Subject: Driven mecanum wheels for our rental platforms

Hello,

We rent out low motorised platforms that move stage sets and trade-fair stands, and they must drive sideways as well as forwards. We need a ten-inch mecanum wheel with its motor in the hub. Crews run the platforms over cable ramps and door sills, in the rain, and nobody spares them.

We build a hundred platforms a year, each with two wheels of either hand. This order is for 200 wheels a year of one hand: seen from the cable side, the near end of each 45 degree roller points clockwise.

Each wheel carries 75 kg, and twice that over bumps. It must give 10 Nm continuously at 200 rpm and 24 Nm at peak, both ways, in air from -10 to 40 °C. The outside diameter is 254 mm, to suit the frame. One person changes wheels, so keep it under 11 kg. A worn roller should be changed in ten minutes with hand tools, with the wheel still on the platform. Rain must stay out of the motor.

The wheel fits our fork. Its two 8 mm legs stand 116.2 mm apart inside. The cable-side leg has a round-ended slot, 28 mm wide and open downward, through which the cable also leaves. The other has a 32 mm slot and holes for four M8 bolts on a 70 mm circle.

Our controller runs a three-phase motor from 36 V and is limited to 18 A. It needs three digital position signals at 5 V and a winding temperature signal. Phase plugs are Powerpole 15/45; signal plugs are JST SM. Our speed display takes its own two-core lead.

We can pay about €1,100 a wheel. A small machining and motor-winding shop will build it, with two people at the benches. Any tooling must earn its cost back within the first year's wheels.

Regards,
Fleet manager

# The design

**1. What the floor does to the wheel**

- Standing load is 750 N; a bump gives 1,500 N.
- Traction is 10 Nm / 0.127 m = 79 N rated and 24 / 0.127 = 189 N at peak. With rollers at 45 degrees, an equal force acts along the axle.
- At 200 rpm the platform runs at 2.7 m/s. Driven sideways, a 30 mm roller turns at 2.7 × √2 / 0.015 = 250 rad/s, about 2,400 rpm.

**2. Hold the rollers at their middles**

A one-piece roller held at both ends is the obvious layout. Its supports would sit about 52 mm along the pin, where the pin axis is already 118 mm from the wheel axis. That leaves 9 mm to the outline for the pin's radius, floor clearance and metal: about 3 mm of metal. Both ends must also be freed to change a roller.

I split each roller and hold its pin in a central web. There the pin axis is at 112 mm, with 15 mm to the outline. Each half roller then comes off outward after one circlip.

Sixteen rollers hand over about 112 × tan 11.25° / sin 45° = 32 mm along the pin. Twelve would hand over at 42 mm and bend the web a third more and the pin half more.

**3. Keep metal off the floor**

The half roller runs from 6 to 49 mm along the pin and tapers from 30 to 18.8 mm. Its tip lies inside the wheel's outline, so the thick rubber carries the load. The tread is 90 Shore A natural rubber, about 4 mm thick at the handover. The web's crest has a 13 mm radius round the pin, 2 mm inside the outline. I estimate that the tread sinks under 1 mm at 750 N.

**4. Brackets and pins that bend both ways**

With all 750 N on one half roller at 30 mm, the web sees 22.5 Nm. Below the boss it is 27 mm wide and 10 mm thick: 22,500 / (27 × 10² / 6) = 50 MPa. An 8 mm web would see 78 MPa. Because the bending reverses in every turn, 3 mm fillets run into boss and foot.

Steel brackets would add about 2 kg and use up the mass allowance, so they are aluminium. A bump that lands on one roller tip brings about 270 MPa at the web's fillet. 6061-T6 would yield at 240 MPa, and a stronger web would cost mass; 7075-T73 yields at about 385 MPa and weighs almost the same, but at a higher price. At 3,200 a year they are forged; milling each from a 72 × 33 × 39 mm block would turn most of it into chips.

The pin is 16MnCr5, case hardened, because needles run on it. Its root is 10 mm: 750 N × 20.5 mm / 98 mm³ = 157 MPa. An 8 mm root would see about 306 MPa.

**5. Bearings for fast, dirty rollers**

Plain bushes lose. On an 8 mm pin at 2,400 rpm they slide at 1 m/s under several MPa, too much for a dry bush. Each half roller has two sealed needle bearings, HK1012-RS at the web and HK0810-RS at the tip. Thrust along the pin peaks at 189 × √2 = 267 N; on the 98 mm² tip washer that is 2.7 MPa. Sideways at rated torque, the washer slides at 1.4 m/s under 1.1 MPa. That is close to the 1.8 MPa·m/s usual for dry PTFE linings, so its wear must be tested and the washer perhaps enlarged.

**6. Put a gearless motor in the space that the brackets leave**

Sixteen flats wide enough for a 32.5 mm foot make a drum 173 mm across flats, with a 153 mm bore. A geared motor could be smaller, but that space is there anyway, and its gears would take every bump and reversal.

The direct motor has a 125 × 35 mm stator, 27 teeth, 30 magnets and a 0.6 mm air gap. Rated torque needs a shear of 10 / (2π × 0.0625² × 0.035) = 11.6 kPa, reasonable without forced cooling.

The winding gives 1.33 Nm/A and 0.68 ohm. Ten Nm takes 7.5 A, and 200 rpm needs 1.33 × 20.9 + 7.5 × 0.68 = 33 V. At 18 A the same constant gives 23.9 Nm, and a little less once the iron saturates. Three Hall latches, three teeth apart, are 120 electrical degrees apart.

**7. Fits that survive heat**

The aluminium carrier is shrunk 0.05 mm tight on the steel axle. About 90 K of warming takes away half of that, so the key doesn't work loose. The drum is shrunk 0.1 mm tight on the magnet ring; some 55 K uses this up, so compound, a key and the side plates back it.

**8. A standing axle with the leads under a bearing**

Six leads must pass the cable-side bearing. A drilled way would mean threading them round two corners; a groove 10 mm wide lets them be laid in and potted. The grooved 20 mm journal keeps a section modulus of about 400 mm³. In a bump on a roller's tip the load stands about 32 mm off the middle. With the peak side force, the cable-side leg then pushes with 1,500 × 88 / 116 + 24 / 0.116 = 1,350 N at 37 mm: about 125 MPa, low for 42CrMo4.

The 6004 main bearings are 46 mm apart. The same bump brings one of them 1,500 × 55 / 46 + 24 / 0.046 = 2,320 N, well inside their rating. The far one locates the wheel; a wave washer preloads the other.

**9. The two fork legs**

The cable-side leg sits on a 27.8 mm seat of the collar, under a keyed washer and the M16 nut. A full 28 mm would leave the slot no play to slide on. The other bolts to a torque plate that fits two flats on the axle, so the threads only clamp. The harness leaves through a rubber grommet in the collar and is clipped along the leg.

**10. Rain**

Lip seals run on collar and spacer. O-rings seal the covers, and two more seal the sleeves on the axle and its potting. Each cover has a port for a leak test.

**Making**

- Laminations: laser-cut, 14,000 a year; a stamping die is not costed yet.
- Motor covers: one A356 sand casting for both ends, turned where it fits.
- Side plates, washers and torque-plate blank: laser-cut.
- Axle, carrier, ring, drum, pins, cores and sleeves: turned, then milled, broached or ground where needed.
- Treads: moulded on the cores.
- Bought: bearings, seals, magnets, keys, circlips, screws, wire and plugs.

**Assembly and service**

1. Bond the stack, fit it to the carrier, insulate and wind.
2. Shrink the stator on the axle; fit board, sensors and leads; pot the groove.
3. Shrink the drum on the ring, fit the far cover, then glue in the magnets against a spacing comb.
4. Lower the stator into the rotor on a guide; close the cover and side plates.
5. Press pins into brackets on the bench. Slide each bracket in below its neighbours' pins and fix it with two M6 screws.
6. Fit half rollers, washers and circlips, then the parts on the axle's ends.

A worn half roller needs only circlip pliers, with the wheel turned so that the roller can slide out past the fork's leg. To change a bracket, its own and its neighbours' half rollers come off first.

**Check against the brief**

- 254 mm diameter, roller angle and hand: met, with 2 × (112 + 15) = 254 mm.
- Fork: met, with 56.2 + 60 = 116.2 mm between the legs and 0.2 mm of play between the collar's seat and the 28 mm slot; the wheel is 84 mm wide over the pin ends.
- 75 kg: met on a flat floor by calculation. I estimate 44 MPa reversed at the web's fillet, against 60 to 80 allowed. That is the allowance for 6061-T6, since rain and notches take away much of what the stronger alloy gains. An edge that puts it all on one half roller brings about 90 MPa, which is over that. Such crossings must be counted before release; if they are many, the web must grow to 12 mm, for 90 × (10 / 12)² = 63 MPa, and the half rollers must start 1 mm further out to clear it. Endurance is to be tested.
- Double load: met by calculation, by axle, main bearings and web; not yet shown for pin and needle bearings. If all of it lands on one roller tip, as on a sill, the web's fillet sees about 270 MPa, 70% of its yield. The pin's root sees 1,500 × (48 - 9.5) / 98 = 590 MPa on its hard case, which is good for over 1,000; half a millimetre down, 590 × 4.5 / 5 = 530 MPa is left for a core that yields at about 600. But the 0.5 mm fillet at the collar nearly doubles the stress on the case, so I must work out its strength there or enlarge the fillet. The tip's needle bearing takes 1,500 × 30 / 20 = 2,250 N, still to be set against its static rating.
- 10 Nm at 200 rpm, both ways: cold, the sum passes with 33 of 36 V, still to be measured. Hot, I expect 180 to 200 rpm, so I count it as missed.
- 24 Nm: missed; I expect about 23.5 Nm cold and 22 Nm hot at 18 A. To reach speed and torque hot, the coils need 52 turns of 0.63 mm wire instead of 58 of 0.6 mm (180 × 58 / 52 = 201 rpm) and the controller 18 × 24 / 22 × 58 / 52 = 22 A; I must ask the buyer whether its limit can be raised that far. Both then pass by under 1% on my estimates, so a hot motor must still prove them.
- -10 to 40 °C: to be tested. The winding may reach 130 to 150 °C, close to its class F limit; if it goes over, wire, varnish and wedges must be class H.
- Under 11 kg: 9 to 10 kg estimated; to be weighed.
- Rain and the ten-minute roller change: to be tested.
- Controller, display and plugs: met by three 5 V Hall latches, a thermistor, a two-core display lead and the plugs named, apart from the torque and speed above.
- €1,100 and tooling payback: not costed, nor are the hours of two people at the benches. Laser-cut laminations, forged brackets and one casting for both covers are meant to serve them; dies, moulds and pattern must be priced against a year's savings before release.
- There is no parking brake; the platform must hold itself when power is off. On a ramp it could roll away with its load, so each platform needs a spring-applied floor brake that only power lifts, sized for full load on the steepest ramp in the rain.

The model that follows still has the 58-turn coils, and no floor brake goes with it. I won't release the wheel before the brake is settled; the winding waits for the buyer's answer.

design.py (build123d, millimetres) builds the pieces and their assembly, and ends with product, the parts list, where each made piece names the folder of its shop programs. Part 1 of 2:

FILE: design.py
"""Ten-inch mecanum wheel with a gearless hub motor. It lies on its side, cable side up; on the vehicle its axle is level, in a fork that holds both ends."""
from functools import cache
from math import asin, cos, degrees, radians, sin, sqrt, tan

from build123d import *


# Wheel. Heights are measured from its middle plane.
WHEEL_D = 254
ROLLERS = 16
PITCH_R = 112  # wheel axis to pin axis
SLANT = 45
FLATS = 173
HUB_W = 72
BREAK = 0.5  # lead-in chamfers

# Roller
ROLLER_D, ROLLER_END_D = WHEEL_D - 2 * PITCH_R, 18.8  # the tips lie inside the wheel's outline, so the thick rubber carries the load
ROLLER_START, ROLLER_L = 6, 43  # along the pin, from its middle
SEAM_AT, SEAM_W, SEAM_DEPTH = 26.5, 0.4, 0.15  # the mould's seam round each tread
CORE_D, CORE_END_D, CORE_TAPER = 22, 17, (7.5, 27.5)
NEEDLE_IN_D, NEEDLE_IN_L, NEEDLE_D, NEEDLE_L = 14, 12, 12, 10  # HK1012-RS at the web, HK0810-RS at the tip
NEEDLE_PRESS, NEEDLE_SUNK, NEEDLE_STOP = 0.03, 0.25, 37  # each drawn cup is pressed home against a shoulder
CORE_RELIEF_D, CORE_LIP_D, CORE_LEAD = 12.6, 9, 0.3
CORE_MOUTH = 1.5  # this chamfer clears the fillet round the bracket's boss
THRUST_D, THRUST_IN_D, WASHER_T, WASHER_GAP, END_PLAY = 14, 18, 1, 0.15, 0.25
PIN_D, PIN_L, PIN_CHAMFER = 8, 112, 0.7
PIN_GROOVE_D, PIN_GROOVE_W, PIN_GROOVE_AT = 7.6, 0.9, 48.5  # DIN 471 for 8 mm
PIN_ROOT_D, PIN_CONE = 10, (28, 32)  # the thicker root keeps the needles within 1 mrad under load; the cone leads the seal on
PIN_SEAT_D, PIN_SEAT_LEAD, PIN_COLLAR_D, PIN_COLLAR_T, PIN_FILLET = 10.5, 1, 13, 1.5, 0.5  # only the seat touches the bracket; the collar stops the press

# Bracket: X along the pin, Z away from the drum
FOOT_W, FOOT_T, FOOT_R = 32.5, 7.5, 2.5
PIN_H = PITCH_R - FLATS / 2
WEB_T, WEB_FILLET, WEB_LEAN, FLANK_FILLET = 10, 14, 4, 6
WEB_R = 13  # 2 mm under the tread, so the crest stays off the floor
RELIEF_FILLET = 3  # the web bends both ways in every turn, so it runs into boss and foot in wide fillets
RELIEF_R = 17.5  # room round the tread; it ends above the foot
BOSS_D, BOSS_END = 16, 9.5  # the bosses reach into the cores
PIN_BORE, PIN_LEAD = PIN_SEAT_D - 0.03, PIN_FILLET  # a press fit
FOOT_SCREW_AT, FOOT_HOLE, FOOT_SPOT_D = 27, 6.6, 16.5
FOOT_SCREW_HEAD, FOOT_SCREW_SUNK = 13.44, 0.5
BRACKET_WAY = [(11, -12, 13), (19, 0, 7), (16, 0, 40)]  # three moves that take it, with its pin, out from between its neighbours
DRAFT, FORGE_STOCK, FORGE_FILLET = 3, 1, 2  # of the forging

# Drum and side plates
PLATE_T, PLATE_HOLE, PLATE_UNDER = 3, 44.5, 0.4
MOTOR_W = HUB_W - 2 * PLATE_T
DRUM_W, DRUM_BORE, DRUM_MOUTH, DRUM_LEAD = MOTOR_W, 153, 154.6, 0.3  # a seat for each flange of the magnet ring; the step between them is its stop
SHRINK_FIT = 0.1  # the drum goes on at 150 C, with retaining compound, and the side plates close on its ends
FACE_SCREWS, SCREW_CIRCLE, FACE_HOLE = 9, 145, 4.5
MOTOR_CLOCK = 45.5  # direction of the test port and of one face screw
PORT_R, PORT_HOLE, PORT_THREAD = 51.5, 6.5, 3
KEY, DRUM_KEY_AT, KEY_PROUD = 6, 6.5 * 360 / ROLLERS, 2.5  # DIN 6885 keys

# Motor, all
TEETH, MAGNETS = 27, 30
STATOR_D, STATOR_BORE, SLOT_ROOT_R, SLOT_TOP_R = 125, 76, 44, 59.5
TOOTH_W, SHOE_T, SLOT_MOUTH = 6.5, 2, 2.5
SHEET_T, SHEETS = 0.5, 70
STACK = SHEET_T * SHEETS
TOOTH_PITCH = 360 / TEETH
STACK_TAB_W, STACK_TAB_H = 4, 1.8
AIR_GAP, MAGNET_T, MAGNET_L, MAGNET_ARC, GLUE = 0.6, 3, 36, 11, 0.1
RING_BORE = STATOR_D + 2 * (AIR_GAP + MAGNET_T + GLUE)
RING_D, RING_HEAD_D, RING_WAIST_D, RING_W, RING_FLANGE = DRUM_BORE + SHRINK_FIT, DRUM_MOUTH + SHRINK_FIT, 140, 50, 8
RING_HEAD_CHAMFER = 1.5  # room for the tips of the foot screws
O_RING_D, O_RING_CORD, O_RECESS_D, O_RECESS_W, O_RECESS_LEAD = 132, 1.5, 134.7, 2.2, 0.3  # in each mouth of the ring, round the cover's spigot
COMB_T, COMB_TOOTH_H, COMB_TOOTH_ARC, COMB_GAP = 1, 15, 0.88, 1  # the last two in degrees; a magnet has 0.14 of play
INSULATOR_T, LINER_T, WEDGE_W, WEDGE_T = 1, 0.25, 6.4, 1
COIL_FROM, COIL_TO, COIL_END, COIL_R = 45, 58, 4.5, 3.5
COIL_TOP = STACK / 2 + INSULATOR_T + COIL_END
LINK_R, LINK_D, LINK_TAIL_R = 42, 1.4, 37
LINK_Z = [COIL_TOP - LINK_D / 2 - 1.5 * k for k in (2, 1, 0)]
HALL_AT = [-3 * TOOTH_PITCH, 0, 3 * TOOTH_PITCH]  # 120 electrical degrees apart
HALL_NOTCH_W, HALL_NOTCH_DEPTH, HALL_LEG_PITCH, HALL_LEG_R, HALL_LEG_HOLE = 4.2, 1.7, 1.27, 57.5, 0.75
BOARD_FROM, BOARD_TO, BOARD_ARC, BOARD_T, BOARD_SHEET_T = 47.5, 59.5, 92, 1.6, 0.5
BOARD_Z = COIL_TOP + BOARD_SHEET_T
PAD_R = 50
PADS = {"HA": -26, "+5V": -16, "HB": -6, "GND": 4, "HC": 14, "SPEED": 26, "SPEED_GND": 34}
THERMISTOR_AT = 5 * TOOTH_PITCH

BOSS_OD, BOSS_TOP, PILOT_D = 40, 47, PLATE_HOLE - 0.3
COVER_D, COVER_WALL, COVER_ROOM_D, COVER_FILLET = DRUM_BORE - 0.6, 4, 122.5, 3
SPIGOT_D, SPIGOT_L = RING_BORE - 0.12, 5.5
SPIGOT_BORE, SPIGOT_BORE_TO = 126.5, 28  # turned, for a sure wall and sure room round the Hall sensors' legs
COVER_HUB_D, COVER_HUB_END, COVER_BORE, COVER_RELIEF_D = 53, 13.5, 28, 37
COVER_RIBS, RIB_T, RIB_H, RIB_TO, RIB_FILLET = 6, 4, 6, 48, 2
COVER_SCREWS, COVER_SCREW_AT, COVER_HOLE, COVER_CBORE_D, COVER_CBORE_DEPTH = 3, 60, 3.4, 6, 3.5
BEARING_BORE, BEARING_D, BEARING_W, BEARING_SPLIT, BEARING_Z = 20, 42, 12, 27, 17  # 6004
BEARING_SEAT_D, JOURNAL_D = BEARING_D - 0.03, BEARING_BORE - 0.01  # the outer rings turn, so they are tight and the inner ones slide
BORE_GROOVE_D, BORE_GROOVE_W = 44.5, 1.85  # DIN 472 for 42 mm
SEAL_BORE, SEAL_D, SEAL_W = 25, 32, 4

# Axle and stator carrier
AXLE_TOP, AXLE_END = 78, 82
THREAD_D, THREAD_PITCH, THREAD_RELIEF_D, THREAD_RELIEF_W = 16, 1.5, 13.8, 3
JOURNAL_TOP, JOURNAL_END, AXLE_FLATS, FLATS_PLAY = 61, 59.5, 17, 0.04  # the plain journals reach into both mounts, so the threads only clamp
SHOULDER_D, SEAT_D, WAVE_GAP = 28, 24, 1
CARRIER_FIT = 0.05  # the aluminium carrier goes on at 150 C, with retaining compound, and stays tight when the stator is hot
SEAT_GROOVE_D, SEAT_GROOVE_W = 22.9, 1.3  # DIN 471 for 24 mm
CARRIER_TOP, CARRIER_END, CARRIER_HUB_D, CARRIER_WEB = 3, -13, 36, 6
CARRIER_D, CARRIER_RIM, CARRIER_LIP = STATOR_BORE - 0.1, 4, 2
CARRIER_HOLES, CARRIER_HOLE_D, CARRIER_HOLE_R = 6, 12, 26
AXLE_KEY_L, AXLE_KEY_Z = 14, (CARRIER_TOP + CARRIER_END) / 2
CABLE_AT = 55  # direction in which the harness leaves
WAY_W, WAY_FLOOR, WAY_FROM, WAY_R = 10, 2.5, 4, 3  # cable groove in the axle
WAY_TO, WAY_FLAT = JOURNAL_TOP + WAY_R, 4.5  # it runs out in a flat on the thread, so that bearing and collar pass over the leads
END_THREAD, END_THREAD_DEPTH, END_DRILL_DEPTH = 6, 10, 13
CENTRE_DEPTH = 4  # 60 degree centre hole in the far end

# What the axle's ends carry
# The vehicle's fork has two 8 mm legs, 116.2 apart inside, with slots that open downward, the way the harness leaves
# One leg sits on the collar, clamped by tab washer and axle nut (30 N m), and takes the harness to the chassis; the other, its slot 32 wide, is bolted to the torque plate.
COLLAR_D, COLLAR_FROM, COLLAR_TOP, NOTCH_W, NOTCH_Z = 34, 48, 64, 15, 49
FORK_SEAT_W, FORK_SEAT = 27.8, 7.8  # seat for that leg's round-ended slot, 28 wide, under the tab washer
SLEEVE_RING_Z, SLEEVE_GROOVE_D, SLEEVE_GROOVE_W = 38, 22.4, 2  # O-ring 20 x 1.5 in collar and spacer
POTTING_L, DAM_L = 10, 3  # in the axle's groove, under the collar's O-ring
GROMMET_FROM, GROMMET_TO, GROMMET_EAR_D, GROMMET_PROUD = 12, 16, 3, 0.4  # along the harness, from the axis
GROMMET_TAIL_D, GROMMET_TAIL_TO, GROMMET_SLOT_W = 12, 22, 3.8
TAB_AT, TAB_W, TAB_R, TAB_T, TAB_LIP, TAB_BEND_R = 45, 9, 24, 2, 8, 2
NUT_FLATS, NUT_H, NUT_CLOCK, NUT_RECESS_D, NUT_RECESS = 24, 15, -38, 18, 3.5
NUT_NOTCH_D, NUT_NOTCH_R = 4, 9.5
LOCK_T, LOCK_HOLE, LOCK_PLAY = 2.5, 6.6, 0.25
SPACER_END, LOCK_NUT_H, LOCK_NUT_HEX, NUT_WASHER = 52, 16, 10.5, (17, 30, 3)
MOUNT_T, MOUNT_W, MOUNT_R, MOUNT_RELIEF_D, KEYED_PLAY = 8, 74, 12, 2, 0.15  # torque plate
MOUNT_BOLTS, MOUNT_PCD, MOUNT_THREAD = 4, 70, 8  # M8 on PCD 70, for the fork's far leg

# Harness: its way from the collar, and where each plug begins and points
SLEEVE_D, SLEEVE_BORE, SHRINK_D, SHRINK_FROM = 10, 8.4, 11.5, 0.64
BUNDLE_R, BUNDLE_SIDE, BUNDLE_BEND, BUNDLE_LOW, BUNDLE_HIGH = 6.1, -1.2, 10, 18.5, 45.5  # in the axle
SPLIT_R, SPLIT_Z = 32, 18  # where the sensor leads part into their cores
HARNESS_OUT, HARNESS_BEND, ROOT_BEND, ROOT_BOOT_L = 24, 21, 17, 18
HARNESS = [(20, 36, 105), (-13, 35.5, 115), (-41, 22.5, 115), (-66, 7.5, 115)]
POLE_L, POLE_W = 24.6, 7.9  # Anderson Powerpole 15/45
POLES = {"Yellow": ((-78, -3, 117), 202, 35), "Green": ((-75, -11.5, 109), 203, 0), "Blue": ((-64, -7.5, 112), -25, 10)}
HALL_PLUG, HEAT_PLUG, SPEED_PLUG = ((-129, -35.5, 101), -96, 0), ((-122.5, -37.5, 112), -81, 0), ((-19.5, -144, 46), -67, 0)
HALL_PLUG_L, STUB_SHRINK_L, STUB_D = 15, 23, 5.5
STUB = [(0, 0), (12, 0), (STUB_SHRINK_L, 0), (31, 1), (38, 3.5)]
HALL_TAIL = [(-75, 5, 110), (-96, -2, 103), (-112, -11, 101)]
HEAT_TAIL = [(-76, 5.5, 116), (-95, 1.5, 112), (-111, -10.5, 110)]
BOOT_D, BOOT_BACK, BOOT_L = 16, 7, 11
LEADS = {"Yellow": (2.4, -2.4, 1), "Green": (2.4, -1.6, -1.4), "Blue": (2.4, -0.1, 2.2), "Hall": (2.8, 1.1, -1.2), "Thermistor": (1.8, 1.9, 0.9), "Grey": (3.5, 4.4, 1.8)}  # diameter, and place in the bundle
GREY_SIDE, GREY_Z, GREY_BEND = 3.5, COLLAR_TOP - 2, 10.5  # the grey lead passes over the bundle, under the tab washer
TAIL_D, TAIL_BORE, TAIL_BEND, TAIL_COVERED = 4.6, 3.4, 16, 0.975
GREY_LEAD = [(13, 23.5, 68), (17.5, 22, 75), (21, 14, 81), (21, 1.5, 83.5), (18.5, -14.5, 82), (11, -27.5, 78), (1, -45.5, 72), (-10, -65.5, 65), (-18.5, -85, 59), (-23, -101.5, 55), (-24.5, -120.5, 52), (-22.5, -136, 48)]

ON_BASE = (Align.CENTER, Align.CENTER, Align.MIN)
FROM_AXIS = (Align.MIN, Align.CENTER)


def polar(r, angle, z=0):
    return Vector(r * cos(radians(angle)), r * sin(radians(angle)), z)


def section(points):
    """Half section of a turned piece: (radius, height) corners."""
    with BuildSketch(Plane.XZ) as half:
        with BuildLine():
            Polyline(*points, close=True)
        make_face()
    return half.sketch


def ring_section(bore, d, width, edge=0.0):
    """Half section of a ring on z = 0, with its outer edges broken."""
    outer = [(d / 2 - edge, 0), (d / 2, edge), (d / 2, width - edge), (d / 2 - edge, width)] if edge else [(d / 2, 0), (d / 2, width)]
    return section([(bore / 2, 0), *outer, (bore / 2, width)])


def sector(inner, outer, angle):
    """Part of an annulus, symmetric about X."""
    with BuildSketch() as arc:
        with BuildLine():
            a, b = CenterArc((0, 0), inner, -angle / 2, angle), CenterArc((0, 0), outer, -angle / 2, angle)
            Line(a @ 0, b @ 0)
            Line(a @ 1, b @ 1)
        make_face()
    return arc.sketch


# ---------------------------------------------------------------- rollers
CORE_SEAT_IN = BOSS_END + 2 * WASHER_T + END_PLAY - ROLLER_START
CORE_SEAT_OUT = PIN_GROOVE_AT - 2 * WASHER_T - END_PLAY - ROLLER_START
CORE_POCKET_D, CORE_RECESS_D = THRUST_IN_D + 2 * WASHER_GAP, THRUST_D + 2 * WASHER_GAP
CORE_OUTSIDE = [(CORE_D / 2, 0), (CORE_D / 2, CORE_TAPER[0]), (CORE_END_D / 2, CORE_TAPER[1]), (CORE_END_D / 2, ROLLER_L)]
NEEDLE_IN_STOP = CORE_SEAT_IN + NEEDLE_SUNK + NEEDLE_IN_L


def needle_seat(d, start, stop):
    """Lead-in and seat of a drawn cup."""
    r = (d - NEEDLE_PRESS) / 2
    return [(r + CORE_LEAD, start), (r, start + CORE_LEAD), (r, stop)]


CORE_POCKET = [(CORE_POCKET_D / 2 + CORE_MOUTH, 0), (CORE_POCKET_D / 2, CORE_MOUTH), (CORE_POCKET_D / 2, CORE_SEAT_IN)]
CORE_INSIDE = [*CORE_POCKET, *needle_seat(NEEDLE_IN_D, CORE_SEAT_IN, NEEDLE_IN_STOP), (CORE_RELIEF_D / 2, NEEDLE_IN_STOP),
               (CORE_RELIEF_D / 2, NEEDLE_STOP - NEEDLE_L - 1), *needle_seat(NEEDLE_D, NEEDLE_STOP - NEEDLE_L - CORE_LEAD, NEEDLE_STOP)[1:]]


def tread_radius(z):
    """The barrel is an arc that keeps the wheel's outline round, and falls away from it where the next roller has taken over."""
    drop, reach = (ROLLER_D - ROLLER_END_D) / 2, ROLLER_START + ROLLER_L
    arc = (reach**2 + drop**2) / (2 * drop)
    return ROLLER_D / 2 - arc + sqrt(arc**2 - (ROLLER_START + z) ** 2)


def tread_barrel(inside):
    """The tread's outside with its seam, closed by the corners inside."""
    with BuildPart() as solid:
        with BuildSketch(Plane.XZ):
            with BuildLine():
                barrel = ThreePointArc(*[(tread_radius(z), z) for z in (0, ROLLER_L / 2, ROLLER_L)])
                Polyline(barrel @ 0, *inside, barrel @ 1)
            make_face()
            with Locations((tread_radius(SEAM_AT) - SEAM_DEPTH, SEAM_AT)):
                Rectangle(1, SEAM_W, align=FROM_AXIS, mode=Mode.SUBTRACT)
        revolve(axis=Axis.Z)
    return solid.part


def make_tread():
    return tread_barrel(CORE_OUTSIDE)


def make_roller_core():
    with BuildPart() as core:
        revolve(section([(0, 0), *CORE_OUTSIDE, (0, ROLLER_L)]), Axis.Z)
        revolve(section([(0, 0), *CORE_INSIDE, (0, NEEDLE_STOP)]), Axis.Z, mode=Mode.SUBTRACT)
        with Locations((0, 0, ROLLER_L)):
            CounterBoreHole(CORE_LIP_D / 2, CORE_RECESS_D / 2, ROLLER_L - CORE_SEAT_OUT)
    return core.part


PIN_STOP = BOSS_END - PIN_COLLAR_T
PIN_ARM = [(PIN_D / 2, PIN_L / 2), (PIN_D / 2, PIN_CONE[1]), (PIN_ROOT_D / 2, PIN_CONE[0]), (PIN_ROOT_D / 2, BOSS_END)]
PIN_NEAR = [*PIN_ARM, (PIN_COLLAR_D / 2, BOSS_END)]
PIN_FAR = [(r, -z) for r, z in [*PIN_ARM, (PIN_SEAT_D / 2, BOSS_END - PIN_SEAT_LEAD)]] + [(PIN_SEAT_D / 2, PIN_STOP), (PIN_COLLAR_D / 2, PIN_STOP)]


def make_pin():
    with BuildPart() as pin:
        revolve(section([(0, PIN_L / 2), *PIN_NEAR, *PIN_FAR[::-1], (0, -PIN_L / 2)]), Axis.Z)
        circles = pin.edges().filter_by(GeomType.CIRCLE)
        fillet(circles.filter_by_position(Axis.Z, PIN_STOP, BOSS_END).sort_by(SortBy.RADIUS)[:2], PIN_FILLET)
        ends = pin.edges().filter_by(GeomType.CIRCLE).group_by(Axis.Z)
        chamfer(ends[0] + ends[-1], PIN_CHAMFER)
        with BuildSketch(Plane.XZ):
            with Locations(*[(PIN_GROOVE_D / 2, side * (PIN_GROOVE_AT + PIN_GROOVE_W / 2)) for side in (1, -1)]):
                Rectangle(1, PIN_GROOVE_W, align=FROM_AXIS)
        revolve(axis=Axis.Z, mode=Mode.SUBTRACT)
    return pin.part


FOOT_SCREWS = [polar(side * FOOT_SCREW_AT, -SLANT) for side in (1, -1)]


def flanks(radius, base):
    """Seen along the pin: the two ends of a round head's leaning flank, which runs down to the height base."""
    crest = Vector(radius * cos(radians(WEB_LEAN)), PIN_H + radius * sin(radians(WEB_LEAN)))
    return crest, Vector(crest.X + (crest.Y - base) * tan(radians(WEB_LEAN)), base)


def bracket_forging(stock=0.0):
    """Foot, web and the pad that holds the bosses, as the die forms them; stock lies under the foot."""
    top, far, slope = PIN_H + WEB_R + 1, HUB_W, tan(radians(DRAFT))
    root_z = FOOT_T + WEB_FILLET * (1 - sin(radians(DRAFT)))
    root = Vector(WEB_T / 2 + FORGE_STOCK + (PIN_H + WEB_R - root_z) * slope, root_z)
    with BuildPart(mode=Mode.PRIVATE) as pad:
        crest, toe = flanks(BOSS_D / 2 + FORGE_STOCK, FOOT_T - 1)
        with BuildSketch(Plane.YZ):
            with BuildLine():
                Polyline(crest, toe, (-toe.X, toe.Y), (-crest.X, crest.Y))
                ThreePointArc(crest, (0, PIN_H + BOSS_D / 2 + FORGE_STOCK), (-crest.X, crest.Y))
            make_face()
        extrude(amount=far, both=True)
        with BuildSketch(Plane.XZ):
            Trapezoid(2 * (BOSS_END + FORGE_STOCK + (PIN_H + BOSS_D / 2) * slope), top, 90 - DRAFT, align=(Align.CENTER, Align.MIN))
        extrude(amount=far, both=True, mode=Mode.INTERSECT)
        fillet([edge for edge in pad.edges(Select.NEW) if edge.center().Z > FOOT_T], FORGE_FILLET)
    with BuildPart() as body:
        with BuildSketch(Plane.XZ):  # seen across the pin: the web flares into the foot
            with BuildLine():
                Polyline((0, top), (root.X - (top - root_z) * slope, top), root)
                flare = RadiusArc(root, (root.X + WEB_FILLET * cos(radians(DRAFT)), FOOT_T), -WEB_FILLET)
                Polyline(flare @ 1, (far, FOOT_T), (far, -stock), (0, -stock))
                mirror(about=Plane.YZ)
            make_face()
        extrude(amount=far, both=True)
        add(pad.part)
        fillet(body.edges(Select.NEW), FORGE_FILLET)
        with BuildSketch(Plane.YZ):  # seen along the pin
            crest, toe = flanks(WEB_R, FOOT_T + FLANK_FILLET * (1 - sin(radians(WEB_LEAN))))
            with BuildLine():
                Line(crest, toe)
                heel = RadiusArc(toe, (toe.X + FLANK_FILLET * cos(radians(WEB_LEAN)), FOOT_T), -FLANK_FILLET)
                Polyline(heel @ 1, (far, FOOT_T), (far, -stock), (0, -stock))
                mirror(about=Plane.YZ)
                ThreePointArc(crest, (0, PIN_H + WEB_R), (-crest.X, crest.Y))
            make_face()
        extrude(amount=far, both=True, mode=Mode.INTERSECT)
        with BuildSketch(Plane.XY.offset(-stock)):
            RectangleRounded(HUB_W + 2 * stock * slope, FOOT_W + 2 * stock * slope, FOOT_R + stock * slope, rotation=-SLANT)
        extrude(amount=top + stock, taper=DRAFT, mode=Mode.INTERSECT)
        with Locations(*[at + Vector(0, 0, FOOT_T) for at in FOOT_SCREWS]):
            Cone(FOOT_SPOT_D / 2, FOOT_SPOT_D / 2 + 1, 10, align=ON_BASE, mode=Mode.SUBTRACT)
    return body.part


def roller_relief(boss_end):
    """Room for a half roller, milled round the boss; along +Z from the pin's middle."""
    half = section([(BOSS_D / 2, WEB_T / 2), (RELIEF_R, WEB_T / 2), (RELIEF_R, HUB_W / 2), (BOSS_D / 2, HUB_W / 2)])
    with BuildPart() as room:
        revolve(half, Axis.Z)
        fillet(room.edges().filter_by(GeomType.CIRCLE).group_by(Axis.Z)[0], RELIEF_FILLET)
        with Locations((0, 0, boss_end)):
            Cylinder(ROLLER_D / 2, HUB_W / 2 - boss_end, align=ON_BASE)
    return room.part


PIN_SIDES = [Pos(0, 0, PIN_H) * Rot(0, side * 90, 0) for side in (1, -1)]
BOSS_ENDS = [PIN_STOP, BOSS_END]  # the pin's collar makes up the shorter boss


def make_bracket():
    with BuildPart() as bracket:
        add(bracket_forging())
        for side, end in zip(PIN_SIDES, BOSS_ENDS):
            with Locations(side):
                add(roller_relief(end), mode=Mode.SUBTRACT)
        with Locations(*[at + Vector(0, 0, FOOT_T) for at in FOOT_SCREWS]):
            CounterSinkHole(FOOT_HOLE / 2, FOOT_SCREW_HEAD / 2 + FOOT_SCREW_SUNK, FOOT_T, 90)
        with Locations(*[side * Pos(0, 0, end) for side, end in zip(PIN_SIDES, BOSS_ENDS)]):
            CounterSinkHole(PIN_BORE / 2, PIN_BORE / 2 + PIN_LEAD, BOSS_END, 90)
    return bracket.part


# ---------------------------------------------------------------- drum and rotor
DRUM_SCREWS = [(360 / ROLLERS * (k + 0.5), side * FOOT_SCREW_AT) for k in range(ROLLERS) for side in (1, -1)]
DRUM_STEP = RING_W / 2 - RING_FLANGE
DRUM_INSIDE = [(DRUM_MOUTH / 2 + BREAK, DRUM_W / 2), (DRUM_MOUTH / 2, DRUM_W / 2 - BREAK), (DRUM_MOUTH / 2, DRUM_STEP), (DRUM_BORE / 2 + DRUM_LEAD, DRUM_STEP), (DRUM_BORE / 2, DRUM_STEP - DRUM_LEAD),
               (DRUM_BORE / 2, BREAK - DRUM_W / 2), (DRUM_BORE / 2 + BREAK, -DRUM_W / 2)]
RING_OUTSIDE = [(RING_D / 2 - BREAK, -RING_W / 2), (RING_D / 2, BREAK - RING_W / 2), (RING_D / 2, DRUM_STEP), (RING_HEAD_D / 2, DRUM_STEP), (RING_HEAD_D / 2, RING_W / 2 - RING_HEAD_CHAMFER), (RING_HEAD_D / 2 - RING_HEAD_CHAMFER, RING_W / 2)]
RING_MOUTH = [(O_RECESS_D / 2 + O_RECESS_LEAD, RING_W / 2), (O_RECESS_D / 2, RING_W / 2 - O_RECESS_LEAD), (O_RECESS_D / 2, RING_W / 2 - O_RECESS_W),
              (RING_BORE / 2 + O_RECESS_LEAD, RING_W / 2 - O_RECESS_W), (RING_BORE / 2, RING_W / 2 - O_RECESS_W - O_RECESS_LEAD)]
DRUM_KEYWAY_R = DRUM_BORE / 2 + KEY_PROUD + 0.3
FACE_SCREW_ANGLES = [360 / FACE_SCREWS * k for k in range(FACE_SCREWS)]
COVER_SCREW_ANGLES = [COVER_SCREW_AT + 360 / COVER_SCREWS * k for k in range(COVER_SCREWS)]
RING_TAPS = [(a + MOTOR_CLOCK - DRUM_KEY_AT, d) for angles, d in ((FACE_SCREW_ANGLES, 4), (COVER_SCREW_ANGLES, 3)) for a in angles]
RING_KEYWAY_R = DRUM_BORE / 2 + KEY_PROUD - KEY


def make_drum():
    with BuildPart() as drum:
        with BuildSketch():
            RegularPolygon(FLATS / 2, ROLLERS, major_radius=False)
        extrude(amount=DRUM_W / 2, both=True)
        revolve(section([(0, DRUM_W / 2), *DRUM_INSIDE, (0, -DRUM_W / 2)]), Axis.Z, mode=Mode.SUBTRACT)
        Box(DRUM_KEYWAY_R, KEY, DRUM_W, align=(*FROM_AXIS, Align.CENTER), mode=Mode.SUBTRACT)
        with Locations(*[Plane(polar(FLATS / 2, angle, z), z_dir=polar(1, angle)) for angle, z in DRUM_SCREWS]):
            Cylinder(3, 30, mode=Mode.SUBTRACT)  # M6
    return drum.part


def make_side_plate():
    with BuildPart() as plate:
        with BuildSketch():
            RegularPolygon(FLATS / 2 - PLATE_UNDER, ROLLERS, major_radius=False, rotation=180 / ROLLERS)
            Circle(PLATE_HOLE / 2, mode=Mode.SUBTRACT)
            with PolarLocations(SCREW_CIRCLE / 2, FACE_SCREWS, MOTOR_CLOCK):
                Circle(FACE_HOLE / 2, mode=Mode.SUBTRACT)
            with Locations(polar(PORT_R, MOTOR_CLOCK)):
                Circle(PORT_HOLE / 2, mode=Mode.SUBTRACT)
        extrude(amount=PLATE_T)
    return plate.part


def make_magnet_ring():
    with BuildPart() as ring:
        revolve(section(RING_OUTSIDE + RING_MOUTH + [(r, -z) for r, z in RING_MOUTH[::-1]]), Axis.Z)
        with BuildSketch(Plane.XZ):
            with Locations((RING_WAIST_D / 2, 0)):
                Rectangle(10, RING_W - 2 * RING_FLANGE, align=FROM_AXIS)
        revolve(axis=Axis.Z, mode=Mode.SUBTRACT)
        for angle, thread in RING_TAPS:
            with Locations(polar(SCREW_CIRCLE / 2, angle)):
                Hole(thread / 2)
        with Locations((RING_KEYWAY_R, 0, 0)):
            Box(KEY, KEY, RING_W, align=(*FROM_AXIS, Align.CENTER), mode=Mode.SUBTRACT)
    return ring.part


COVER_IN, COVER_OUT = RING_W / 2, MOTOR_W / 2
COVER_ROOF = COVER_OUT - COVER_WALL
COVER_OUTSIDE = [(BOSS_OD / 2 - BREAK, BOSS_TOP), (BOSS_OD / 2, BOSS_TOP - BREAK), (BOSS_OD / 2, HUB_W / 2), (PILOT_D / 2 - BREAK, HUB_W / 2), (PILOT_D / 2, HUB_W / 2 - BREAK), (PILOT_D / 2, COVER_OUT), (COVER_D / 2 - BREAK, COVER_OUT), (COVER_D / 2, COVER_OUT - BREAK)]
COVER_SPIGOT = [(COVER_D / 2, COVER_IN), (SPIGOT_D / 2, COVER_IN), (SPIGOT_D / 2, COVER_IN - SPIGOT_L + BREAK), (SPIGOT_D / 2 - BREAK, COVER_IN - SPIGOT_L)]
COVER_SPIGOT_BORE = [(SPIGOT_BORE / 2 + BREAK, COVER_IN - SPIGOT_L), (SPIGOT_BORE / 2, COVER_IN - SPIGOT_L + BREAK), (SPIGOT_BORE / 2, SPIGOT_BORE_TO), (COVER_ROOM_D / 2 - COVER_FILLET, SPIGOT_BORE_TO)]
COVER_SEATS = [(BEARING_SEAT_D / 2 + BREAK, COVER_HUB_END), (BEARING_SEAT_D / 2, COVER_HUB_END + BREAK), (BEARING_SEAT_D / 2, BEARING_Z + BEARING_W), (COVER_RELIEF_D / 2, BEARING_Z + BEARING_W), (COVER_RELIEF_D / 2, BEARING_Z + BEARING_W + 1), (COVER_BORE / 2, BEARING_Z + BEARING_W + 1)]
COVER_SEAL_SEAT = [(COVER_BORE / 2, BOSS_TOP - SEAL_W), (SEAL_D / 2, BOSS_TOP - SEAL_W), (SEAL_D / 2, BOSS_TOP - BREAK), (SEAL_D / 2 + BREAK, BOSS_TOP)]


def cover_room(floor=0):
    """The hollow between hub and rim, as cast, down to z = floor."""
    spread = (COVER_ROOF - floor) * tan(radians(2))
    half = section([(COVER_HUB_D / 2 - spread, floor), (COVER_ROOM_D / 2 + spread, floor), (COVER_ROOM_D / 2, COVER_ROOF), (COVER_HUB_D / 2, COVER_ROOF)])
    with BuildPart() as room:
        revolve(half, Axis.Z)
        fillet(room.edges().filter_by(GeomType.CIRCLE).group_by(Axis.Z)[-1], COVER_FILLET)
        with BuildPart(mode=Mode.PRIVATE) as rib:
            with BuildSketch(Plane.XZ):
                Polygon((BEARING_D / 2, COVER_ROOF - RIB_H), (RIB_TO + 4, COVER_ROOF + 1), (BEARING_D / 2, COVER_ROOF + 1), align=None)
            extrude(amount=RIB_T, both=True)
            with BuildSketch(Plane.YZ):
                with Locations((0, COVER_ROOF - RIB_H)):
                    Trapezoid(RIB_T + 1, RIB_H + 2, 85, rotation=180, align=(Align.CENTER, Align.MAX))
            extrude(amount=COVER_D / 2, mode=Mode.INTERSECT)
        with PolarLocations(0, COVER_RIBS, 180 / COVER_RIBS):
            add(rib.part, mode=Mode.SUBTRACT)
        fillet(room.edges(Select.NEW), RIB_FILLET)
    return room.part


def make_motor_cover():
    under = [(COVER_D / 4, COVER_IN - SPIGOT_L), (COVER_D / 4, COVER_HUB_END)]
    with BuildPart() as cover:
        revolve(section(COVER_OUTSIDE + COVER_SPIGOT + under + COVER_SEATS + COVER_SEAL_SEAT), Axis.Z)
        add(cover_room(), mode=Mode.SUBTRACT)
        revolve(section([*COVER_SPIGOT_BORE, (COVER_ROOM_D / 2 - COVER_FILLET, COVER_IN - SPIGOT_L)]), Axis.Z, mode=Mode.SUBTRACT)
        with BuildSketch(Plane.XZ):
            with Locations((BORE_GROOVE_D / 2, BEARING_Z)):
                Rectangle(2, BORE_GROOVE_W, align=(Align.MAX, Align.MAX))
        revolve(axis=Axis.Z, mode=Mode.SUBTRACT)
        with Locations((0, 0, COVER_OUT)):
            with PolarLocations(SCREW_CIRCLE / 2, FACE_SCREWS):
                Hole(FACE_HOLE / 2)
            with PolarLocations(SCREW_CIRCLE / 2, COVER_SCREWS, COVER_SCREW_AT):
                CounterBoreHole(COVER_HOLE / 2, COVER_CBORE_D / 2, COVER_CBORE_DEPTH)
            with Locations((PORT_R, 0)):
                Hole(PORT_THREAD / 2)
    return cover.part


def make_magnet():
    with BuildPart() as magnet:
        extrude(sector(STATOR_D / 2 + AIR_GAP, STATOR_D / 2 + AIR_GAP + MAGNET_T, MAGNET_ARC), MAGNET_L / 2, both=True)
    return magnet.part


COMB_Z = SPIGOT_L - COVER_IN
COMB_RAIL = -MAGNET_L / 2 - COMB_Z
COMB_R = RING_BORE / 2 - GLUE - COMB_T


def make_magnet_comb():
    """A rolled strip that stands on the far cover's spigot. Each magnet slides down between two teeth on to its rail, and is glued there."""
    with BuildPart() as comb:
        with BuildSketch():
            with PolarLocations(0, MAGNETS, 180 / MAGNETS):
                add(sector(COMB_R, COMB_R + COMB_T, COMB_TOOTH_ARC))
        extrude(amount=COMB_RAIL + COMB_TOOTH_H)
        with BuildSketch():
            add(sector(COMB_R, COMB_R + COMB_T, 360 - COMB_GAP), rotation=180)
        extrude(amount=COMB_RAIL)
    return comb.part


# ---------------------------------------------------------------- stator; X points to the cable way
def slot_half_width(x):
    half = radians(TOOTH_PITCH / 2)
    return x * tan(half) - TOOTH_W / 2 / cos(half)


def mirrored(side):
    """An outline that is symmetric about X, from its one side."""
    return [(x, -y) for x, y in side] + side[::-1]


SLOT = mirrored([(SLOT_ROOT_R, slot_half_width(SLOT_ROOT_R)), (SLOT_TOP_R, slot_half_width(SLOT_TOP_R)), (STATOR_D / 2 - SHOE_T, SLOT_MOUTH / 2), (STATOR_D / 2 + 1, SLOT_MOUTH / 2)])
INSULATOR_BORE = CARRIER_D + 2 * CARRIER_LIP + 0.6


def make_lamination():
    with BuildPart() as lamination:
        with BuildSketch():
            Circle(STATOR_D / 2)
            Circle(STATOR_BORE / 2, mode=Mode.SUBTRACT)
            with Locations((STATOR_BORE / 2 - STACK_TAB_H, 0)):
                Rectangle(STACK_TAB_H + 1, STACK_TAB_W, align=FROM_AXIS)
            with PolarLocations(0, TEETH, TOOTH_PITCH / 2):
                Polygon(*SLOT, align=None, mode=Mode.SUBTRACT)
            with Locations(*[Rot(0, 0, angle) * Pos(STATOR_D / 2, 0) for angle in HALL_AT]):
                Rectangle(2 * HALL_NOTCH_DEPTH, HALL_NOTCH_W, mode=Mode.SUBTRACT)
        extrude(amount=SHEET_T)
    return lamination.part


def make_end_insulator():
    with BuildPart() as insulator:
        with BuildSketch():
            Circle(SLOT_TOP_R - 0.5)
            Circle(INSULATOR_BORE / 2, mode=Mode.SUBTRACT)
            with PolarLocations(0, TEETH, TOOTH_PITCH / 2):
                Polygon(*SLOT, align=None, mode=Mode.SUBTRACT)
        extrude(amount=INSULATOR_T)
    return insulator.part


def make_slot_liner():
    top, root = SLOT_TOP_R - 0.1, SLOT_ROOT_R
    with BuildPart() as liner:
        with BuildSketch():
            Polygon(*mirrored([(x, slot_half_width(x)) for x in (root, top)]), align=None)
            Polygon(*mirrored([(x, slot_half_width(x) - LINER_T) for x in (root + LINER_T, top)]), align=None, mode=Mode.SUBTRACT)
        extrude(amount=STACK / 2 + INSULATOR_T, both=True)
    return liner.part


def make_slot_wedge():
    with BuildPart() as wedge:
        Box(WEDGE_T, WEDGE_W, STACK + 2 * INSULATOR_T)
    return wedge.part


def make_coil_group():
    """Three neighbouring coils from one wire, 58 turns each, wound in alternate senses."""
    with BuildPart(mode=Mode.PRIVATE) as coil:
        for x in (COIL_FROM, COIL_TO):
            with BuildSketch(Plane.YZ.offset(x)):
                RectangleRounded(2 * (x * tan(radians(TOOTH_PITCH / 2)) - 0.15), 2 * COIL_TOP, COIL_R)
        loft(ruled=True)
        Box(STATOR_D, TOOTH_W + 2 * LINER_T, STACK + 2 * INSULATOR_T, mode=Mode.SUBTRACT)
    with BuildPart() as group:
        with PolarLocations(0, 3, -TOOTH_PITCH, 3 * TOOTH_PITCH):
            add(coil.part)
        with Locations(*[Rot(0, 0, side * TOOTH_PITCH / 2) * Pos(COIL_FROM + 2, 0, side * (COIL_TOP - 3)) for side in (1, -1)]):
            Box(1, 3, 1)  # crossovers
    return group.part


def link_ring(stubs, first, tail):
    with BuildPart() as ring:
        with BuildSketch():
            Circle(LINK_R + LINK_D / 2)
            Circle(LINK_R - LINK_D / 2, mode=Mode.SUBTRACT)
            with PolarLocations(LINK_R, stubs, first):
                Rectangle(COIL_FROM - LINK_R, LINK_D, align=FROM_AXIS)
            with PolarLocations(COIL_FROM, stubs, first):  # laps on the coils' ends
                Rectangle(LINK_D, 5, align=(Align.MAX, Align.CENTER))
            if tail:
                with PolarLocations(LINK_TAIL_R, 1, first):
                    Rectangle(LINK_R - LINK_TAIL_R, LINK_D, align=FROM_AXIS)
        extrude(amount=LINK_D / 2, both=True)
    return ring.part


def make_phase_link():
    """Joins the starts of a phase's three coil groups to its lead."""
    return link_ring(3, -TOOTH_PITCH, True)


def make_star_link():
    """Joins the ends of all nine coil groups."""
    return link_ring(9, TOOTH_PITCH, False)


HALL_LEGS = [Rot(0, 0, angle) * Pos(HALL_LEG_R, k * HALL_LEG_PITCH) for angle in HALL_AT for k in (-1, 0, 1)]


def make_hall_board():
    with BuildPart() as board:
        extrude(sector(BOARD_FROM, BOARD_TO, BOARD_ARC), BOARD_T)
        with Locations(*HALL_LEGS):
            Hole(HALL_LEG_HOLE / 2)
    return board.part


def make_board_sheet():
    with BuildPart() as sheet:
        extrude(sector(BOARD_FROM - 2, BOARD_TO + 0.5, BOARD_ARC + 4), BOARD_SHEET_T)
    return sheet.part


def make_hall_sensor():
    """SIP-3 latch in its notch; the legs arch over into the board."""
    thick, wide, high = 1.5, 4, 3
    x, top, arch = STATOR_D / 2 - HALL_NOTCH_DEPTH + thick / 2, STACK / 2 - 0.5, BOARD_Z + BOARD_T + 1.2
    with BuildPart() as sensor:
        with Locations((x, 0, top - high / 2)):
            Box(thick, wide, high)
        for k in (-1, 0, 1):
            y = k * HALL_LEG_PITCH
            with BuildLine() as leg:
                FilletPolyline((x, y, top - 1), (x, y, arch), (HALL_LEG_R, y, arch), (HALL_LEG_R, y, BOARD_Z + 0.1), radius=1.2)
            with BuildSketch(Plane.XY.offset(top - 1)):
                with Locations((x, y)):
                    Circle(0.25)
            sweep(path=leg.line)
    return sensor.part


def make_thermistor():
    with BuildPart() as bead:
        Box(6, 3, 2, align=ON_BASE)
        fillet(bead.edges().group_by(Axis.Z)[-1], 0.8)
    return bead.part


CARRIER_BASE = -STACK / 2 - CARRIER_LIP
CARRIER_ROOM_D = STATOR_BORE - 2 * CARRIER_RIM
CARRIER_KEYWAY_R = SEAT_D / 2 + KEY_PROUD + 0.3
CARRIER_SLOT_W, CARRIER_SLOT_R = STACK_TAB_W + 0.2, STATOR_BORE / 2 - STACK_TAB_H - 0.2
CARRIER_OUTSIDE = [(CARRIER_D / 2 - BREAK, STACK / 2), (CARRIER_D / 2, STACK / 2 - BREAK), (CARRIER_D / 2, -STACK / 2), (CARRIER_D / 2 + CARRIER_LIP, -STACK / 2), (CARRIER_D / 2 + CARRIER_LIP, CARRIER_BASE)]
CARRIER_INSIDE = [(CARRIER_ROOM_D / 2 + 1, STACK / 2), (CARRIER_ROOM_D / 2, STACK / 2 - 1), (CARRIER_ROOM_D / 2, CARRIER_TOP), (SEAT_D / 2 + BREAK, CARRIER_TOP), (SEAT_D / 2, CARRIER_TOP - BREAK), (SEAT_D / 2, CARRIER_END)]


def make_stator_carrier():
    web = CARRIER_TOP - CARRIER_WEB
    hollow = [(CARRIER_ROOM_D / 2, CARRIER_BASE), (CARRIER_ROOM_D / 2, web), (CARRIER_HUB_D / 2, web), (CARRIER_HUB_D / 2, CARRIER_END)]
    with BuildPart() as carrier:
        revolve(section(CARRIER_OUTSIDE + hollow + CARRIER_INSIDE[::-1]), Axis.Z)
        with PolarLocations(CARRIER_HOLE_R, CARRIER_HOLES, 180 / CARRIER_HOLES):
            Hole(CARRIER_HOLE_D / 2)
        Box(CARRIER_KEYWAY_R, KEY, 2 * STACK, align=(*FROM_AXIS, Align.CENTER), mode=Mode.SUBTRACT)
        with Locations((CARRIER_SLOT_R, 0, 0)):
            Box(10, CARRIER_SLOT_W, 2 * STACK, align=(*FROM_AXIS, Align.CENTER), mode=Mode.SUBTRACT)
    return carrier.part


# ---------------------------------------------------------------- axle
def axle_end(end, journal, shoulder):
    """From an end of the axle to its shoulder: thread and 6004 journal."""
    return [(THREAD_D / 2 - 1, end), (THREAD_D / 2, end - 1), (THREAD_D / 2, journal), (JOURNAL_D / 2 - BREAK, journal), (JOURNAL_D / 2, journal - BREAK), (JOURNAL_D / 2, shoulder)]


AXLE_SEAT_D = SEAT_D + CARRIER_FIT

AXLE_NEAR = axle_end(AXLE_TOP, JOURNAL_TOP, BEARING_Z - WAVE_GAP) + [(SHOULDER_D / 2, BEARING_Z - WAVE_GAP)]
AXLE_FAR = axle_end(AXLE_END, JOURNAL_END, BEARING_Z) + [(AXLE_SEAT_D / 2 - BREAK, BEARING_Z), (AXLE_SEAT_D / 2, BEARING_Z - BREAK), (AXLE_SEAT_D / 2, -CARRIER_TOP), (SHOULDER_D / 2, -CARRIER_TOP)]
AXLE_KEYWAY_R = SEAT_D / 2 + KEY_PROUD - KEY
WAY_FLAT_FROM, FLATS_FROM = JOURNAL_TOP + 0.1, WAY_R - SPACER_END


def make_axle():
    with BuildPart() as axle:
        revolve(section([(0, AXLE_TOP), *AXLE_NEAR, *[(r, -z) for r, z in AXLE_FAR[::-1]], (0, -AXLE_END)]), Axis.Z)
        with BuildSketch(Plane.XZ):
            with Locations((SEAT_GROOVE_D / 2, CARRIER_END)):
                Rectangle(1, SEAT_GROOVE_W, align=(Align.MIN, Align.MAX))
            with Locations((THREAD_RELIEF_D / 2, JOURNAL_TOP + THREAD_RELIEF_W / 2), (THREAD_RELIEF_D / 2, -JOURNAL_END - THREAD_RELIEF_W / 2)):  # full-radius thread reliefs
                SlotOverall(2 * THREAD_RELIEF_W, THREAD_RELIEF_W, align=FROM_AXIS)
        revolve(axis=Axis.Z, mode=Mode.SUBTRACT)
        with BuildSketch(Plane.YZ):  # flats for the torque plate
            with Locations((0, FLATS_FROM - AXLE_END / 2)):
                with GridLocations(AXLE_FLATS - FLATS_PLAY + 10, 0, 2, 1):
                    RectangleRounded(10, AXLE_END, WAY_R)
        extrude(amount=THREAD_D, both=True, mode=Mode.SUBTRACT)
        with Locations((WAY_FLAT, 0, WAY_FLAT_FROM)):
            Box(THREAD_D, 2 * THREAD_D, AXLE_TOP, align=(*FROM_AXIS, Align.MIN), mode=Mode.SUBTRACT)
        with BuildSketch(Plane.YZ.offset(WAY_FLOOR)):  # cable way under the upper bearing
            with Locations((0, (WAY_FROM + WAY_TO) / 2)):
                RectangleRounded(WAY_W, WAY_TO - WAY_FROM, WAY_R)
        extrude(amount=SHOULDER_D, mode=Mode.SUBTRACT)
        with BuildSketch(Plane.YZ.offset(AXLE_KEYWAY_R)):
            with Locations((0, AXLE_KEY_Z)):
                SlotOverall(AXLE_KEY_L, KEY, rotation=90)
        extrude(amount=KEY, mode=Mode.SUBTRACT)
        with Locations((0, 0, AXLE_TOP)):
            Hole(END_THREAD / 2, END_THREAD_DEPTH)
            Hole((END_THREAD - 1) / 2, END_DRILL_DEPTH)
        with Locations((0, 0, -AXLE_END)):
            Cone(CENTRE_DEPTH * tan(radians(30)), 0, CENTRE_DEPTH, align=ON_BASE, mode=Mode.SUBTRACT)
    return axle.part


SLIP_BORE = BEARING_BORE + 0.05
THREAD_CLEAR = THREAD_D + 0.5


def seal_sleeve(start, end):
    """Outside of collar and spacer, nose first; the shaft seal runs on the nose."""
    return [(SEAL_BORE / 2 - 0.8, start), (SEAL_BORE / 2, start + 2), (SEAL_BORE / 2, COLLAR_FROM), (COLLAR_D / 2, COLLAR_FROM), (COLLAR_D / 2, end)]


COLLAR_START = BEARING_Z + BEARING_W + 0.5
COLLAR_INSIDE = [(SLIP_BORE / 2 + 0.3, COLLAR_START), (SLIP_BORE / 2, COLLAR_START + 0.3), (SLIP_BORE / 2, JOURNAL_TOP), (THREAD_CLEAR / 2, JOURNAL_TOP), (THREAD_CLEAR / 2, COLLAR_TOP)]
SPACER_START = BEARING_Z + BEARING_W
SPACER_INSIDE = [(SLIP_BORE / 2 + 0.3, SPACER_START), (SLIP_BORE / 2, SPACER_START + 0.3), (SLIP_BORE / 2, SPACER_END)]


def sleeve_body(start, end, inside):
    """Collar or spacer as turned, with the groove for its O-ring."""
    with BuildPart() as sleeve:
        revolve(section(seal_sleeve(start, end) + inside[::-1]), Axis.Z)
        with Locations((0, 0, SLEEVE_RING_Z)):
            Cylinder(SLEEVE_GROOVE_D / 2, SLEEVE_GROOVE_W, mode=Mode.SUBTRACT)
    return sleeve.part


GROMMET_EARS = [(GROMMET_FROM, side * NOTCH_W / 2, NOTCH_Z) for side in (1, -1)]
HARNESS_Z = BUNDLE_HIGH + BUNDLE_BEND


def make_collar():
    with BuildPart() as collar:
        add(sleeve_body(COLLAR_START, COLLAR_TOP, COLLAR_INSIDE))
        with BuildSketch(Plane.XY.offset(COLLAR_TOP)):  # seat of the fork's leg
            Circle(COLLAR_D)
            with Locations((-FORK_SEAT_W / 2, 0)):
                SlotOverall(2 * COLLAR_D, FORK_SEAT_W, align=FROM_AXIS, mode=Mode.SUBTRACT)
        extrude(amount=-FORK_SEAT, mode=Mode.SUBTRACT)
        with Locations((0, 0, NOTCH_Z)):
            Box(COLLAR_D, NOTCH_W, COLLAR_TOP, align=(*FROM_AXIS, Align.MIN), mode=Mode.SUBTRACT)
        with Locations(*GROMMET_EARS):
            Cylinder(GROMMET_EAR_D / 2, COLLAR_TOP, align=ON_BASE, mode=Mode.SUBTRACT)
    return collar.part


def make_spacer():
    return sleeve_body(SPACER_START, SPACER_END, SPACER_INSIDE)


def make_grommet():
    """It drops into the collar's notch, where its ears take a pull on the harness. The braid is bonded through it, and the grey lead lies in its slot."""
    high, back = COLLAR_TOP + GROMMET_PROUD - NOTCH_Z, Plane.YZ.offset(GROMMET_FROM)
    with BuildPart() as grommet:
        with Locations((GROMMET_FROM, 0, NOTCH_Z)):
            Box(GROMMET_TO - GROMMET_FROM, NOTCH_W, high, align=(*FROM_AXIS, Align.MIN))
        with Locations(*GROMMET_EARS):
            Cylinder(GROMMET_EAR_D / 2, high, align=ON_BASE)
        split(bisect_by=back)
        with BuildSketch(back):
            with Locations((BUNDLE_SIDE, HARNESS_Z)):
                Circle(GROMMET_TAIL_D / 2)
        extrude(amount=GROMMET_TAIL_TO - GROMMET_FROM)
        with BuildSketch(back):
            with Locations((BUNDLE_SIDE, HARNESS_Z)):
                Circle(SLEEVE_D / 2)
            with Locations((GREY_SIDE, GREY_Z + GROMMET_SLOT_W / 2 - 0.3)):
                SlotOverall(2 * GROMMET_SLOT_W, GROMMET_SLOT_W, rotation=90)
        extrude(amount=GROMMET_TAIL_TO, mode=Mode.SUBTRACT)
    return grommet.part


def tab_washer_outline(reach):
    """The washer's flat, its tab along X out to reach."""
    with BuildSketch() as flat:
        Circle(COLLAR_D / 2)
        Rectangle(reach, TAB_W, align=FROM_AXIS)
        Circle(THREAD_D / 2 + KEYED_PLAY, mode=Mode.SUBTRACT)
        with PolarLocations(WAY_FLAT + KEYED_PLAY, 1, CABLE_AT - TAB_AT):  # it keys on the axle's flat
            Rectangle(THREAD_D / 2 - WAY_FLAT + 1, THREAD_D, align=FROM_AXIS)
    return flat.sketch


TAB_BEND_AT = TAB_R - TAB_T - TAB_BEND_R


def make_tab_washer():
    with BuildPart() as washer:
        extrude(tab_washer_outline(TAB_BEND_AT), TAB_T)
        end = washer.faces().sort_by(Axis.X)[-1]
        revolve(end, Axis((TAB_BEND_AT, 0, TAB_T + TAB_BEND_R), (0, -1, 0)), 90)
        extrude(washer.faces().filter_by(Axis.Z).sort_by(Axis.Z)[-1], TAB_LIP - TAB_T - TAB_BEND_R)
    return washer.part


NUT_CORNER = NUT_FLATS / cos(radians(30))
NUT_CHAMFER = (NUT_CORNER - NUT_FLATS) / 2 * tan(radians(30))


def make_axle_nut():
    with BuildPart() as nut:
        with BuildSketch():
            RegularPolygon(NUT_CORNER / 2, 6)
        extrude(amount=NUT_H)
        revolve(section([(0, 0), (NUT_FLATS / 2, 0), (NUT_CORNER / 2, NUT_CHAMFER), (NUT_CORNER / 2, NUT_H - NUT_CHAMFER), (NUT_FLATS / 2, NUT_H), (0, NUT_H)]), Axis.Z, mode=Mode.INTERSECT)
        with Locations((0, 0, NUT_H)):
            CounterBoreHole(THREAD_D / 2, NUT_RECESS_D / 2, NUT_RECESS)
            with Locations((NUT_NOTCH_R, 0)):
                Hole(NUT_NOTCH_D / 2, NUT_RECESS)
    return nut.part


def make_lock_washer():
    """Its lug lies in the nut's notch; the end screw clamps it to the axle."""
    with BuildPart() as washer:
        with BuildSketch():
            Circle(NUT_RECESS_D / 2 - LOCK_PLAY)
            with Locations((NUT_NOTCH_R, 0)):
                Circle(NUT_NOTCH_D / 2 - LOCK_PLAY)
            Circle(LOCK_HOLE / 2, mode=Mode.SUBTRACT)
        extrude(amount=LOCK_T)
    return washer.part


MOUNT_CORNERS = [(x * sqrt(BEARING_BORE**2 - AXLE_FLATS**2) / 2, y * AXLE_FLATS / 2) for x, y in ((1, 1), (-1, 1), (-1, -1), (1, -1))]
MOUNT_HOLES = [polar(MOUNT_PCD / 2, 360 / MOUNT_BOLTS * (k + 0.5)) for k in range(MOUNT_BOLTS)]


def make_torque_plate():
    """A flange that fits the axle's journal and its two flats; four M8 bolts draw the fork's far leg against it."""
    with BuildPart() as plate:
        with BuildSketch():
            RectangleRounded(MOUNT_W, MOUNT_W, MOUNT_R)
        extrude(amount=MOUNT_T)
        with BuildSketch():
            Circle(BEARING_BORE / 2)
            Rectangle(MOUNT_W, AXLE_FLATS, mode=Mode.INTERSECT)
            with Locations(*MOUNT_CORNERS):
                Circle(MOUNT_RELIEF_D / 2)
        extrude(amount=MOUNT_T, mode=Mode.SUBTRACT)
        with Locations(*MOUNT_HOLES):
            Hole(MOUNT_THREAD / 2)
    return plate.part


# ---------------------------------------------------------------- standard parts
def make_ring(bore, d, width, edge=0.0):
    with BuildPart() as ring:
        revolve(ring_section(bore, d, width, edge), Axis.Z)
    return ring.part


def make_race_washer():
    """The chamfers of its bore clear the pin's fillet."""
    with BuildPart() as washer:
        add(make_ring(PIN_ROOT_D + 0.2, THRUST_IN_D, WASHER_T))
        chamfer(washer.edges().filter_by(GeomType.CIRCLE).group_by(SortBy.RADIUS)[0], PIN_FILLET - 0.1)
    return washer.part


def hexagon(flats, z):
    with BuildSketch(Plane.XY.offset(z)) as socket:
        RegularPolygon(flats / 2, 6, major_radius=False)
    return socket.sketch


def make_cap_screw(d, length, head, key):
    tip = 0.12 * d
    with BuildPart() as screw:
        revolve(section([(0, d), (head / 2 - 0.1 * d, d), (head / 2, 0.9 * d), (head / 2, 0), (d / 2, 0), (d / 2, tip - length), (d / 2 - tip, -length), (0, -length)]), Axis.Z)
        extrude(hexagon(key, d), -0.55 * d, mode=Mode.SUBTRACT)
    return screw.part


def make_foot_screw():
    d, length = 6, 16
    with BuildPart() as screw:
        revolve(section([(0, 0), (FOOT_SCREW_HEAD / 2, 0), (d / 2, (d - FOOT_SCREW_HEAD) / 2), (d / 2, 0.6 - length), (d / 2 - 0.6, -length), (0, -length)]), Axis.Z)
        extrude(hexagon(4, 0), -2.6, mode=Mode.SUBTRACT)
    return screw.part


def make_port_screw():
    with BuildPart() as screw:
        with BuildSketch(Plane.XZ):
            with BuildLine():
                dome = RadiusArc((1.15, 1.65), (2.85, 0.25), 3)
                Polyline(dome @ 1, (2.85, 0), (PORT_THREAD / 2, 0), (PORT_THREAD / 2, 0.35 - COVER_WALL), (PORT_THREAD / 2 - 0.35, -COVER_WALL), (0, -COVER_WALL), (0, 1.65), dome @ 0)
            make_face()
        revolve(axis=Axis.Z)
        extrude(hexagon(2, 1.65), -1.1, mode=Mode.SUBTRACT)
    return screw.part


def make_lock_nut():
    """DIN 985, M16 x 1.5, with its nylon ring."""
    with BuildPart() as nut:
        with BuildSketch():
            RegularPolygon(NUT_CORNER / 2, 6)
        extrude(amount=LOCK_NUT_H)
        crown = [(NUT_FLATS / 2 - 0.7, LOCK_NUT_HEX), (NUT_FLATS / 2 - 0.7, LOCK_NUT_H - 1.7), (NUT_FLATS / 2 - 2.4, LOCK_NUT_H), (0, LOCK_NUT_H)]
        revolve(section([(0, 0), (NUT_FLATS / 2, 0), (NUT_CORNER / 2, NUT_CHAMFER), (NUT_CORNER / 2, LOCK_NUT_HEX - NUT_CHAMFER), (NUT_FLATS / 2, LOCK_NUT_HEX), *crown]), Axis.Z, mode=Mode.INTERSECT)
        Hole(THREAD_D / 2)
    return nut.part


def make_circlip(groove, thick, back, ear, eye, inside=False):
    """DIN 471, or DIN 472 if inside: a tapering open ring with two ears; the gap lies on X."""
    way, r, gap = -1 if inside else 1, groove / 2, 6 if inside else 0.8
    with BuildPart() as clip:
        with BuildSketch():
            if inside:
                Circle(r)
            with Locations((-way * 0.25 * back, 0)):
                Circle(r + way * 0.75 * back, mode=Mode.SUBTRACT if inside else Mode.ADD)
            ears = [polar(r + way * ear / 2, side * degrees(asin((gap / 2 + 0.4 * ear) / (r + way * ear / 2)))) for side in (1, -1)]
            with Locations(*ears):
                Circle(ear / 2 - 0.05)
                Circle(eye / 2, mode=Mode.SUBTRACT)
            if not inside:
                Circle(r, mode=Mode.SUBTRACT)
            Rectangle(groove, gap, align=FROM_AXIS, mode=Mode.SUBTRACT)
        extrude(amount=thick)
    return clip.part


def make_shaft_seal():
    """Its rubber case and its lip are drawn 0.1 into the faces that they press on."""
    r, lip = SEAL_D / 2 + 0.1, SEAL_BORE / 2 - 0.1
    with BuildPart() as seal:
        revolve(section([(r, 0), (r, SEAL_W), (lip + 0.8, SEAL_W), (lip, 1.2), (lip + 0.6, 0.5), (lip + 1.6, SEAL_W - 1), (r - 1, SEAL_W - 1), (r - 1, 0)]), Axis.Z)
    return seal.part


def make_o_ring(bore):
    with BuildPart() as ring:
        Torus((bore + O_RING_CORD) / 2, O_RING_CORD / 2)
    return ring.part


def make_key(length, round_ends):
    """Along Z, standing on x = 0."""
    with BuildPart() as key:
        with BuildSketch(Plane.YZ):
            SlotOverall(length, KEY, rotation=90) if round_ends else Rectangle(KEY, length)
        extrude(amount=KEY)
    return key.part
